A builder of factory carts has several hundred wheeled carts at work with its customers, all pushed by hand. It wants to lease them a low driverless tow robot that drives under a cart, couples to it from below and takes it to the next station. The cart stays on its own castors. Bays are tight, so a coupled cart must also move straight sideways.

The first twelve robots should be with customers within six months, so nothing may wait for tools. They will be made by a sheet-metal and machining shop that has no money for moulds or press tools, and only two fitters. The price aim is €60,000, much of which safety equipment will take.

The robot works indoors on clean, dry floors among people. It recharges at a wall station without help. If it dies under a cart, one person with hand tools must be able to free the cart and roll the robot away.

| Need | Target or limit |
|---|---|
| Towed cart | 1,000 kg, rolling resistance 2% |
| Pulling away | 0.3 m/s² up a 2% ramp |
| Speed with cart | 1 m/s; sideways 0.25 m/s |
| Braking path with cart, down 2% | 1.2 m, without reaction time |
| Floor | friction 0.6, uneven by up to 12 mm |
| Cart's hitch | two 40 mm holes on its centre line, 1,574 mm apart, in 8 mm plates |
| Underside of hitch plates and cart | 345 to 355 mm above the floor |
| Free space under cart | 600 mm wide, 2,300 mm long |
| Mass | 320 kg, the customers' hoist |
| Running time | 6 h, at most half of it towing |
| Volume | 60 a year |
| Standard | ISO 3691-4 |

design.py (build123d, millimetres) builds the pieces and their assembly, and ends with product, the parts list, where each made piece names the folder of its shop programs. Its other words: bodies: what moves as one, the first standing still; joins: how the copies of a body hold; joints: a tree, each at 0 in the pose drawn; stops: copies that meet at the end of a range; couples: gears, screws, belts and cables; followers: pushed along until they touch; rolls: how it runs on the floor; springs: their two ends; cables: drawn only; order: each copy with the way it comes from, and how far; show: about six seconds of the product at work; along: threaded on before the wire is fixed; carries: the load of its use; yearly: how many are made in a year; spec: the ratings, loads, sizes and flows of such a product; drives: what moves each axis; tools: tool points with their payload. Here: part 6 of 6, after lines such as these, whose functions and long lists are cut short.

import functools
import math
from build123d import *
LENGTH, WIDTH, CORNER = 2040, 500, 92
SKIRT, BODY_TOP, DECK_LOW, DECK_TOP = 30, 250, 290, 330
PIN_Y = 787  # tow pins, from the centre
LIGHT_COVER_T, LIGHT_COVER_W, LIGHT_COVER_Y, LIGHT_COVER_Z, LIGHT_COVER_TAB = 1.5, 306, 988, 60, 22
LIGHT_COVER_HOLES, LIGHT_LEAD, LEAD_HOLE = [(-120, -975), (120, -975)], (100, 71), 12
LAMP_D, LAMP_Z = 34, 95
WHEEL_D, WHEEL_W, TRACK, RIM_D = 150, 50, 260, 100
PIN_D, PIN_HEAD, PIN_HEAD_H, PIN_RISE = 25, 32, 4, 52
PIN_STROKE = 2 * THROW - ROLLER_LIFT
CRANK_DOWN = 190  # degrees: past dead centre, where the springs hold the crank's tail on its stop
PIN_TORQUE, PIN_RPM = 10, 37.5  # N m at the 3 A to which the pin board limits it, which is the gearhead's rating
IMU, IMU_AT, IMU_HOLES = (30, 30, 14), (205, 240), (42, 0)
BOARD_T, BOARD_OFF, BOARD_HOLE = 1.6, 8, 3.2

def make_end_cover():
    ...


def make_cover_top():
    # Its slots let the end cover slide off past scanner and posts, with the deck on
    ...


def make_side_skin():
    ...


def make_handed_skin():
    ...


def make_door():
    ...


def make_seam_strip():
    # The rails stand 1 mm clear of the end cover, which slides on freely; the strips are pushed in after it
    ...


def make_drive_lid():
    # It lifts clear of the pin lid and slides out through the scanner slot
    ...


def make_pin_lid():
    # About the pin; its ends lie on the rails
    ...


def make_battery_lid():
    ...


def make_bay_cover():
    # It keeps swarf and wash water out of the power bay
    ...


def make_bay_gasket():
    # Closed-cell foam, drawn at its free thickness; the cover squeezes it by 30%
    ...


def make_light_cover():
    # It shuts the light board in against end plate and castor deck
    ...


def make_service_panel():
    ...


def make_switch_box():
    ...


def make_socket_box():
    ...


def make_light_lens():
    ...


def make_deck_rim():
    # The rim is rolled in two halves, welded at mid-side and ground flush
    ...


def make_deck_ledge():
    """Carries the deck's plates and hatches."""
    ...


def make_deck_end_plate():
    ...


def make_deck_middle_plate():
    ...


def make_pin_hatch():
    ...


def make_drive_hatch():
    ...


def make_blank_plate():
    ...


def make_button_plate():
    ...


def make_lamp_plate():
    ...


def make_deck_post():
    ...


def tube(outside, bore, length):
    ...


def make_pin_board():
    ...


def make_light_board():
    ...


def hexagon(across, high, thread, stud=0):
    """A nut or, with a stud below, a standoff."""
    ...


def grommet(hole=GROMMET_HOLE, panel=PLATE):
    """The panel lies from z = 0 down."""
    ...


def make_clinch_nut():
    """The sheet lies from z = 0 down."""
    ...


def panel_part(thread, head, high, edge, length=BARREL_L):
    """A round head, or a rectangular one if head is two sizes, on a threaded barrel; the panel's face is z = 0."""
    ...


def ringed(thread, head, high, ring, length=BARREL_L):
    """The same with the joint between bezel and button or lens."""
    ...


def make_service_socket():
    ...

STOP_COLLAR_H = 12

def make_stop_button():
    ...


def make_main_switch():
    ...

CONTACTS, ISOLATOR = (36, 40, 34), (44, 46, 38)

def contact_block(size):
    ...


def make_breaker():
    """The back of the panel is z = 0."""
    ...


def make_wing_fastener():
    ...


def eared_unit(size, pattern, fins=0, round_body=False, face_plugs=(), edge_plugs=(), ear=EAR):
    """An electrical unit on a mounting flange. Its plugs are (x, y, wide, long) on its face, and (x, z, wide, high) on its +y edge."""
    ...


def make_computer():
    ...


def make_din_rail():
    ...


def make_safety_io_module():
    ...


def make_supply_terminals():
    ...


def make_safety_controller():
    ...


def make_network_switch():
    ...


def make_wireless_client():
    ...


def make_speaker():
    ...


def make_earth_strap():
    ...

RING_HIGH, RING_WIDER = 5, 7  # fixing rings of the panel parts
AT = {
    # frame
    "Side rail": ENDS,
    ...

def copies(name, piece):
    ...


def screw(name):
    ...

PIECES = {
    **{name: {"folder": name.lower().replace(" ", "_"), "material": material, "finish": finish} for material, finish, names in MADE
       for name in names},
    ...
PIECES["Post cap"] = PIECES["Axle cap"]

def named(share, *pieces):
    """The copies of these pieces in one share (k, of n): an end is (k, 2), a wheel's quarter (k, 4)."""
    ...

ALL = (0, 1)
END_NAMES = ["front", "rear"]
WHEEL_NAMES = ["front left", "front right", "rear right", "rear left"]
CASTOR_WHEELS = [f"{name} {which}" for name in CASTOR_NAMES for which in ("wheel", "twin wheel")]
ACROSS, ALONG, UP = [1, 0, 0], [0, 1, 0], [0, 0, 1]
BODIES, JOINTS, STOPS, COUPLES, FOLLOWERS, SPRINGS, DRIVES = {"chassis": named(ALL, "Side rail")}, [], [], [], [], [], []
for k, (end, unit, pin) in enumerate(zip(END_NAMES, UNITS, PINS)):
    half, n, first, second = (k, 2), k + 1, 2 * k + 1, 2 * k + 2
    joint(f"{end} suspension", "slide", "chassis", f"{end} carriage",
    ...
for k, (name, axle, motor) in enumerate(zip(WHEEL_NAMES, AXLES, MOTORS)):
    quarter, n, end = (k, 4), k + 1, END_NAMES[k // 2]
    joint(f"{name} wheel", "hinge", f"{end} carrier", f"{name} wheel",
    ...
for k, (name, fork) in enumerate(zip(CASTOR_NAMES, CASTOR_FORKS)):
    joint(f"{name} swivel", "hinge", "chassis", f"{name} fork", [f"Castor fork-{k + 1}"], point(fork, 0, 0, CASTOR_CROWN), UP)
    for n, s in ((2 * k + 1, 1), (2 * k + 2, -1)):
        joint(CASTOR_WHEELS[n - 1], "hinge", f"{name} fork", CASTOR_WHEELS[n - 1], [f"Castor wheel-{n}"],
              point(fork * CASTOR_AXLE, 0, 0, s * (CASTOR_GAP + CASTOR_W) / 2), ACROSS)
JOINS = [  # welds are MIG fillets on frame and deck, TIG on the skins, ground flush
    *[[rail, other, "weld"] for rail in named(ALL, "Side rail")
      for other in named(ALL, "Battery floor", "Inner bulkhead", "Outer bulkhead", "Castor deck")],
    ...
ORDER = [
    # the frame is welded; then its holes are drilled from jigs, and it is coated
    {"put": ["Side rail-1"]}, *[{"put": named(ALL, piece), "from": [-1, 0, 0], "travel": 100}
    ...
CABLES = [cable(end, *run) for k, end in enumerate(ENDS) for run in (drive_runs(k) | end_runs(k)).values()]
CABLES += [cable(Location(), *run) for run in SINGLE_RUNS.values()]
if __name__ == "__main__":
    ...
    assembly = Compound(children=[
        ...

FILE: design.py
        *copies("Drive screw", screw("Drive screw")),  # Drive screw
        *copies("Fuse screw", screw("Fuse screw")),  # Fuse screw
        *copies("Converter screw", screw("Converter screw")),  # Converter screw
        *copies("Computer", make_computer()),  # Computer
        *copies("Inertial sensor", eared_unit(IMU, IMU_HOLES)),  # Inertial sensor
        *copies("Safety IO module", make_safety_io_module()),  # Safety IO module
        *copies("Control screw", screw("Control screw")),  # Control screw
        *copies("DIN rail", make_din_rail()),  # DIN rail
        *copies("DIN rail screw", screw("DIN rail screw")),  # DIN rail screw
        *copies("Safety controller", make_safety_controller()),  # Safety controller
        *copies("Network switch", make_network_switch()),  # Network switch
        *copies("Wireless client", make_wireless_client()),  # Wireless client
        *copies("Supply terminals", make_supply_terminals()),  # Supply terminals
        *copies("Pin board", make_pin_board()),  # Pin board
        *copies("Light board", make_light_board()),  # Light board
        *copies("Board standoff", hexagon(5.5, BOARD_OFF, 3, stud=4)),  # Board standoff
        *copies("Board screw", screw("Board screw")),  # Board screw
        *copies("Light cover", make_light_cover()),  # Light cover
        *copies("Light cover screw", screw("Light cover screw")),  # Light cover screw
        *copies("Lead grommet", grommet(LEAD_HOLE, LIGHT_COVER_T)),  # Lead grommet
        *copies("Speaker", make_speaker()),  # Speaker
        *copies("Speaker screw", screw("Speaker screw")),  # Speaker screw
        *copies("Earth strap", make_earth_strap()),  # Earth strap
        *copies("Strap screw", screw("Strap screw")),  # Strap screw
        *copies("Service panel", make_service_panel()),  # Service panel
        *copies("Switch box", make_switch_box()),  # Switch box
        *copies("Socket box", make_socket_box()),  # Socket box
        *copies("Panel screw", screw("Panel screw")),  # Panel screw
        *copies("Stop button", make_stop_button()),  # Stop button
        *copies("Stop collar", tube(44, 22, STOP_COLLAR_H)),  # Stop collar
        *copies("Stop contacts", contact_block(CONTACTS)),  # Stop contacts
        *copies("Main switch", make_main_switch()),  # Main switch
        *copies("Main switch contacts", contact_block(ISOLATOR)),  # Main switch contacts
        *copies("Brake release button", ringed(16, 18, 12, 13)),  # Brake release button
        *copies("Battery gauge", panel_part(16, (30, 36), 4, 1)),  # Battery gauge
        *copies("Charging socket", panel_part(16, (28, 20), 5, 1)),  # Charging socket
        *copies("Service socket", make_service_socket()),  # Service socket
        *copies("USB socket", panel_part(16, (36, 19), 4, 1)),  # USB socket
        *copies("Socket ring", tube(16 + RING_WIDER, 16, RING_HIGH)),  # Socket ring
        *copies("Release ring", tube(16 + RING_WIDER, 16, RING_HIGH)),  # Release ring
        *copies("Breaker", make_breaker()),  # Breaker
        *copies("Breaker screw", screw("Breaker screw")),  # Breaker screw
        *copies("End cover", make_end_cover()),  # End cover
        *copies("Cover top", make_cover_top()),  # Cover top
        *copies("Light lens", make_light_lens()),  # Light lens
        *copies("Corner lamp", panel_part(22, LAMP_D, 3, 2)),  # Corner lamp
        *copies("Corner lamp ring", tube(22 + RING_WIDER, 22, RING_HIGH)),  # Corner lamp ring
        *copies("Cover screw", screw("Cover screw")),  # Cover screw
        *copies("Seam strip", make_seam_strip()),  # Seam strip
        *copies("Side skin", make_side_skin()),  # Side skin
        *copies("Handed skin", make_handed_skin()),  # Handed skin
        *copies("Skin screw", screw("Skin screw")),  # Skin screw
        *copies("Door", make_door()),  # Door
        *copies("Door screw", screw("Door screw")),  # Door screw
        *copies("Wing fastener", make_wing_fastener()),  # Wing fastener
        *copies("Drive lid", make_drive_lid()),  # Drive lid
        *copies("Battery lid", make_battery_lid()),  # Battery lid
        *copies("Pin lid", make_pin_lid()),  # Pin lid
        *copies("Pin lid screw", screw("Pin lid screw")),  # Pin lid screw
        *copies("Clinch nut", make_clinch_nut()),  # Clinch nut
        *copies("Bay gasket", make_bay_gasket()),  # Bay gasket
        *copies("Bay cover", make_bay_cover()),  # Bay cover
        *copies("Bay cover screw", screw("Bay cover screw")),  # Bay cover screw
        *copies("Lid screw", screw("Lid screw")),  # Lid screw
        *copies("Antenna", panel_part(16, 50, 14, 6)),  # Antenna
        *copies("Antenna ring", tube(16 + RING_WIDER, 16, RING_HIGH)),  # Antenna ring
        *copies("Deck post", make_deck_post()),  # Deck post
        *copies("Deck post screw", screw("Deck post screw")),  # Deck post screw
        *copies("Deck rim", make_deck_rim()),  # Deck rim
        *copies("Deck ledge", make_deck_ledge()),  # Deck ledge
        *copies("Ledge screw", screw("Ledge screw")),  # Ledge screw
        *copies("Deck end plate", make_deck_end_plate()),  # Deck end plate
        *copies("Deck middle plate", make_deck_middle_plate()),  # Deck middle plate
        *copies("Pin hatch", make_pin_hatch()),  # Pin hatch
        *copies("Drive hatch", make_drive_hatch()),  # Drive hatch
        *copies("Button plate", make_button_plate()),  # Button plate
        *copies("Lamp plate", make_lamp_plate()),  # Lamp plate
        *copies("Blank plate", make_blank_plate()),  # Blank plate
        *copies("Deck screw", screw("Deck screw")),  # Deck screw
        *copies("Start button", ringed(22, 25, 2.2, 19, 26)),  # Start button
        *copies("Pause button", ringed(22, 25, 2.2, 19, 26)),  # Pause button
        *copies("Reset button", ringed(22, 25, 2.2, 19, 26)),  # Reset button
        *copies("Button ring", tube(22 + RING_WIDER, 22, RING_HIGH)),  # Button ring
        *copies("Status lamp", ringed(16, 18, 2, 11, 24)),  # Status lamp
        *copies("Status lamp ring", tube(16 + RING_WIDER, 16, RING_HIGH)),  # Status lamp ring
    ])

TOW_FORCE, PAYLOAD = 865, 1000  # N to start robot and rated cart at 0.3 m/s2 on a 2% grade; kg
GRIP = 1080  # N at which the driven wheels slide, at most: on a bump, with the preload nuts screwed right down
# The brakes lock the wheels: from 1.18 m/s the rated train stops in 0.74 m, or in 0.93 m down 2%, and it stays parked on 7%.
# Sideways the driven wheels stand on the centre line, and the castors' 1190 N hold the body upright: with 243 N m while it pulls (they trail,
# at 204 mm) and 207 N m while it brakes (174 mm); 10% less with both drives at the top of their travel. So that way the safety controller
# allows 0.3 m/s, 640 N to pull and 450 N to brake. The rated cart then starts up 2% at 0.1 m/s2 (192 N m), runs (151 N m) and stops (151 N m).
# For the first 100 mm after each change of direction it allows 570 N, or 0.05 m/s2 (172 N m), until the castors have swung round.
# Should all four brakes fall in sideways (312 N m), the body heels to the suspension's stops, and its whole weight rights it with 485 N m.
# A dead robot is freed by hand: the release screws draw the pins down, the cart is rolled off, and the jack screws lift both drives off the
# floor, through the drive hatches. It then rolls any way on its castors, with 85 N.


def steered(angle):
    """Each drive swivels on the spot by running its two wheels against each other."""
    wheels = {f"{name} wheel": -math.copysign(angle * TRACK / WHEEL_D, hub.position.X) for name, hub in zip(WHEEL_NAMES, AT["Tyre"])}
    return {**{f"{name} swivel": angle for name in END_NAMES}, **wheels}


product = {
    "name": "Under-cart tow robot",
    "yearly": 60,
    "pieces": PIECES,
    "bodies": BODIES,
    "joins": JOINS,
    "joints": JOINTS,
    "stops": STOPS,
    "couples": COUPLES,
    "followers": FOLLOWERS,
    "springs": SPRINGS,
    "drives": DRIVES,
    "rolls": {"along": [0, -1, 0],
              "wheels": [[f"{name} wheel", f"Tyre-{n}"] for n, name in enumerate(WHEEL_NAMES, 1)]
                  + [[name, f"Castor wheel-{n}"] for n, name in enumerate(CASTOR_WHEELS, 1)]},
    "tools": [{"on": "Deck middle plate-1", "at": [0, 0, DECK_TOP], "payload_kg": PAYLOAD}],
    "carries": [{"on": named(ALL, "Tow pin"), "newtons": TOW_FORCE, "way": ALONG}],
    "cables": CABLES,
    "order": ORDER,
    "show": [
        {"move": {"front crank": CRANK_DOWN, "rear crank": CRANK_DOWN}, "seconds": 1},
        {"move": {"roll": 600}, "seconds": 1.5},
        {"move": {"front crank": 0, "rear crank": 0}, "seconds": 1},
        {"move": {"roll": 300, "front suspension": 10, "rear suspension": 10, "front rocker": 2, "rear rocker": -2}, "seconds": 0.8},
        {"move": {"roll": 0, "front suspension": 0, "rear suspension": 0, "front rocker": 0, "rear rocker": 0}, "seconds": 0.8},
        {"move": steered(90), "seconds": 1},
        {"move": steered(0), "seconds": 1},
    ],
    "spec": {"size": [WIDTH, LENGTH, DECK_TOP + PIN_RISE], "grams": 250000, "volts": 48, "run_hours": 6,
             "work": [{"drive": f"{end} crank", "by": "motor", "out": f"{end} pin", "travel": PIN_STROKE, "newtons": 114, "rated": 1000 * PIN_TORQUE}
                      for end in END_NAMES],
             "loads": [{"on": "Tow pin-1", "newtons": GRIP, "way": ALONG, "at": [0, -PIN_Y, DECK_TOP + 35]}]},  # a full stop, on one pin
}
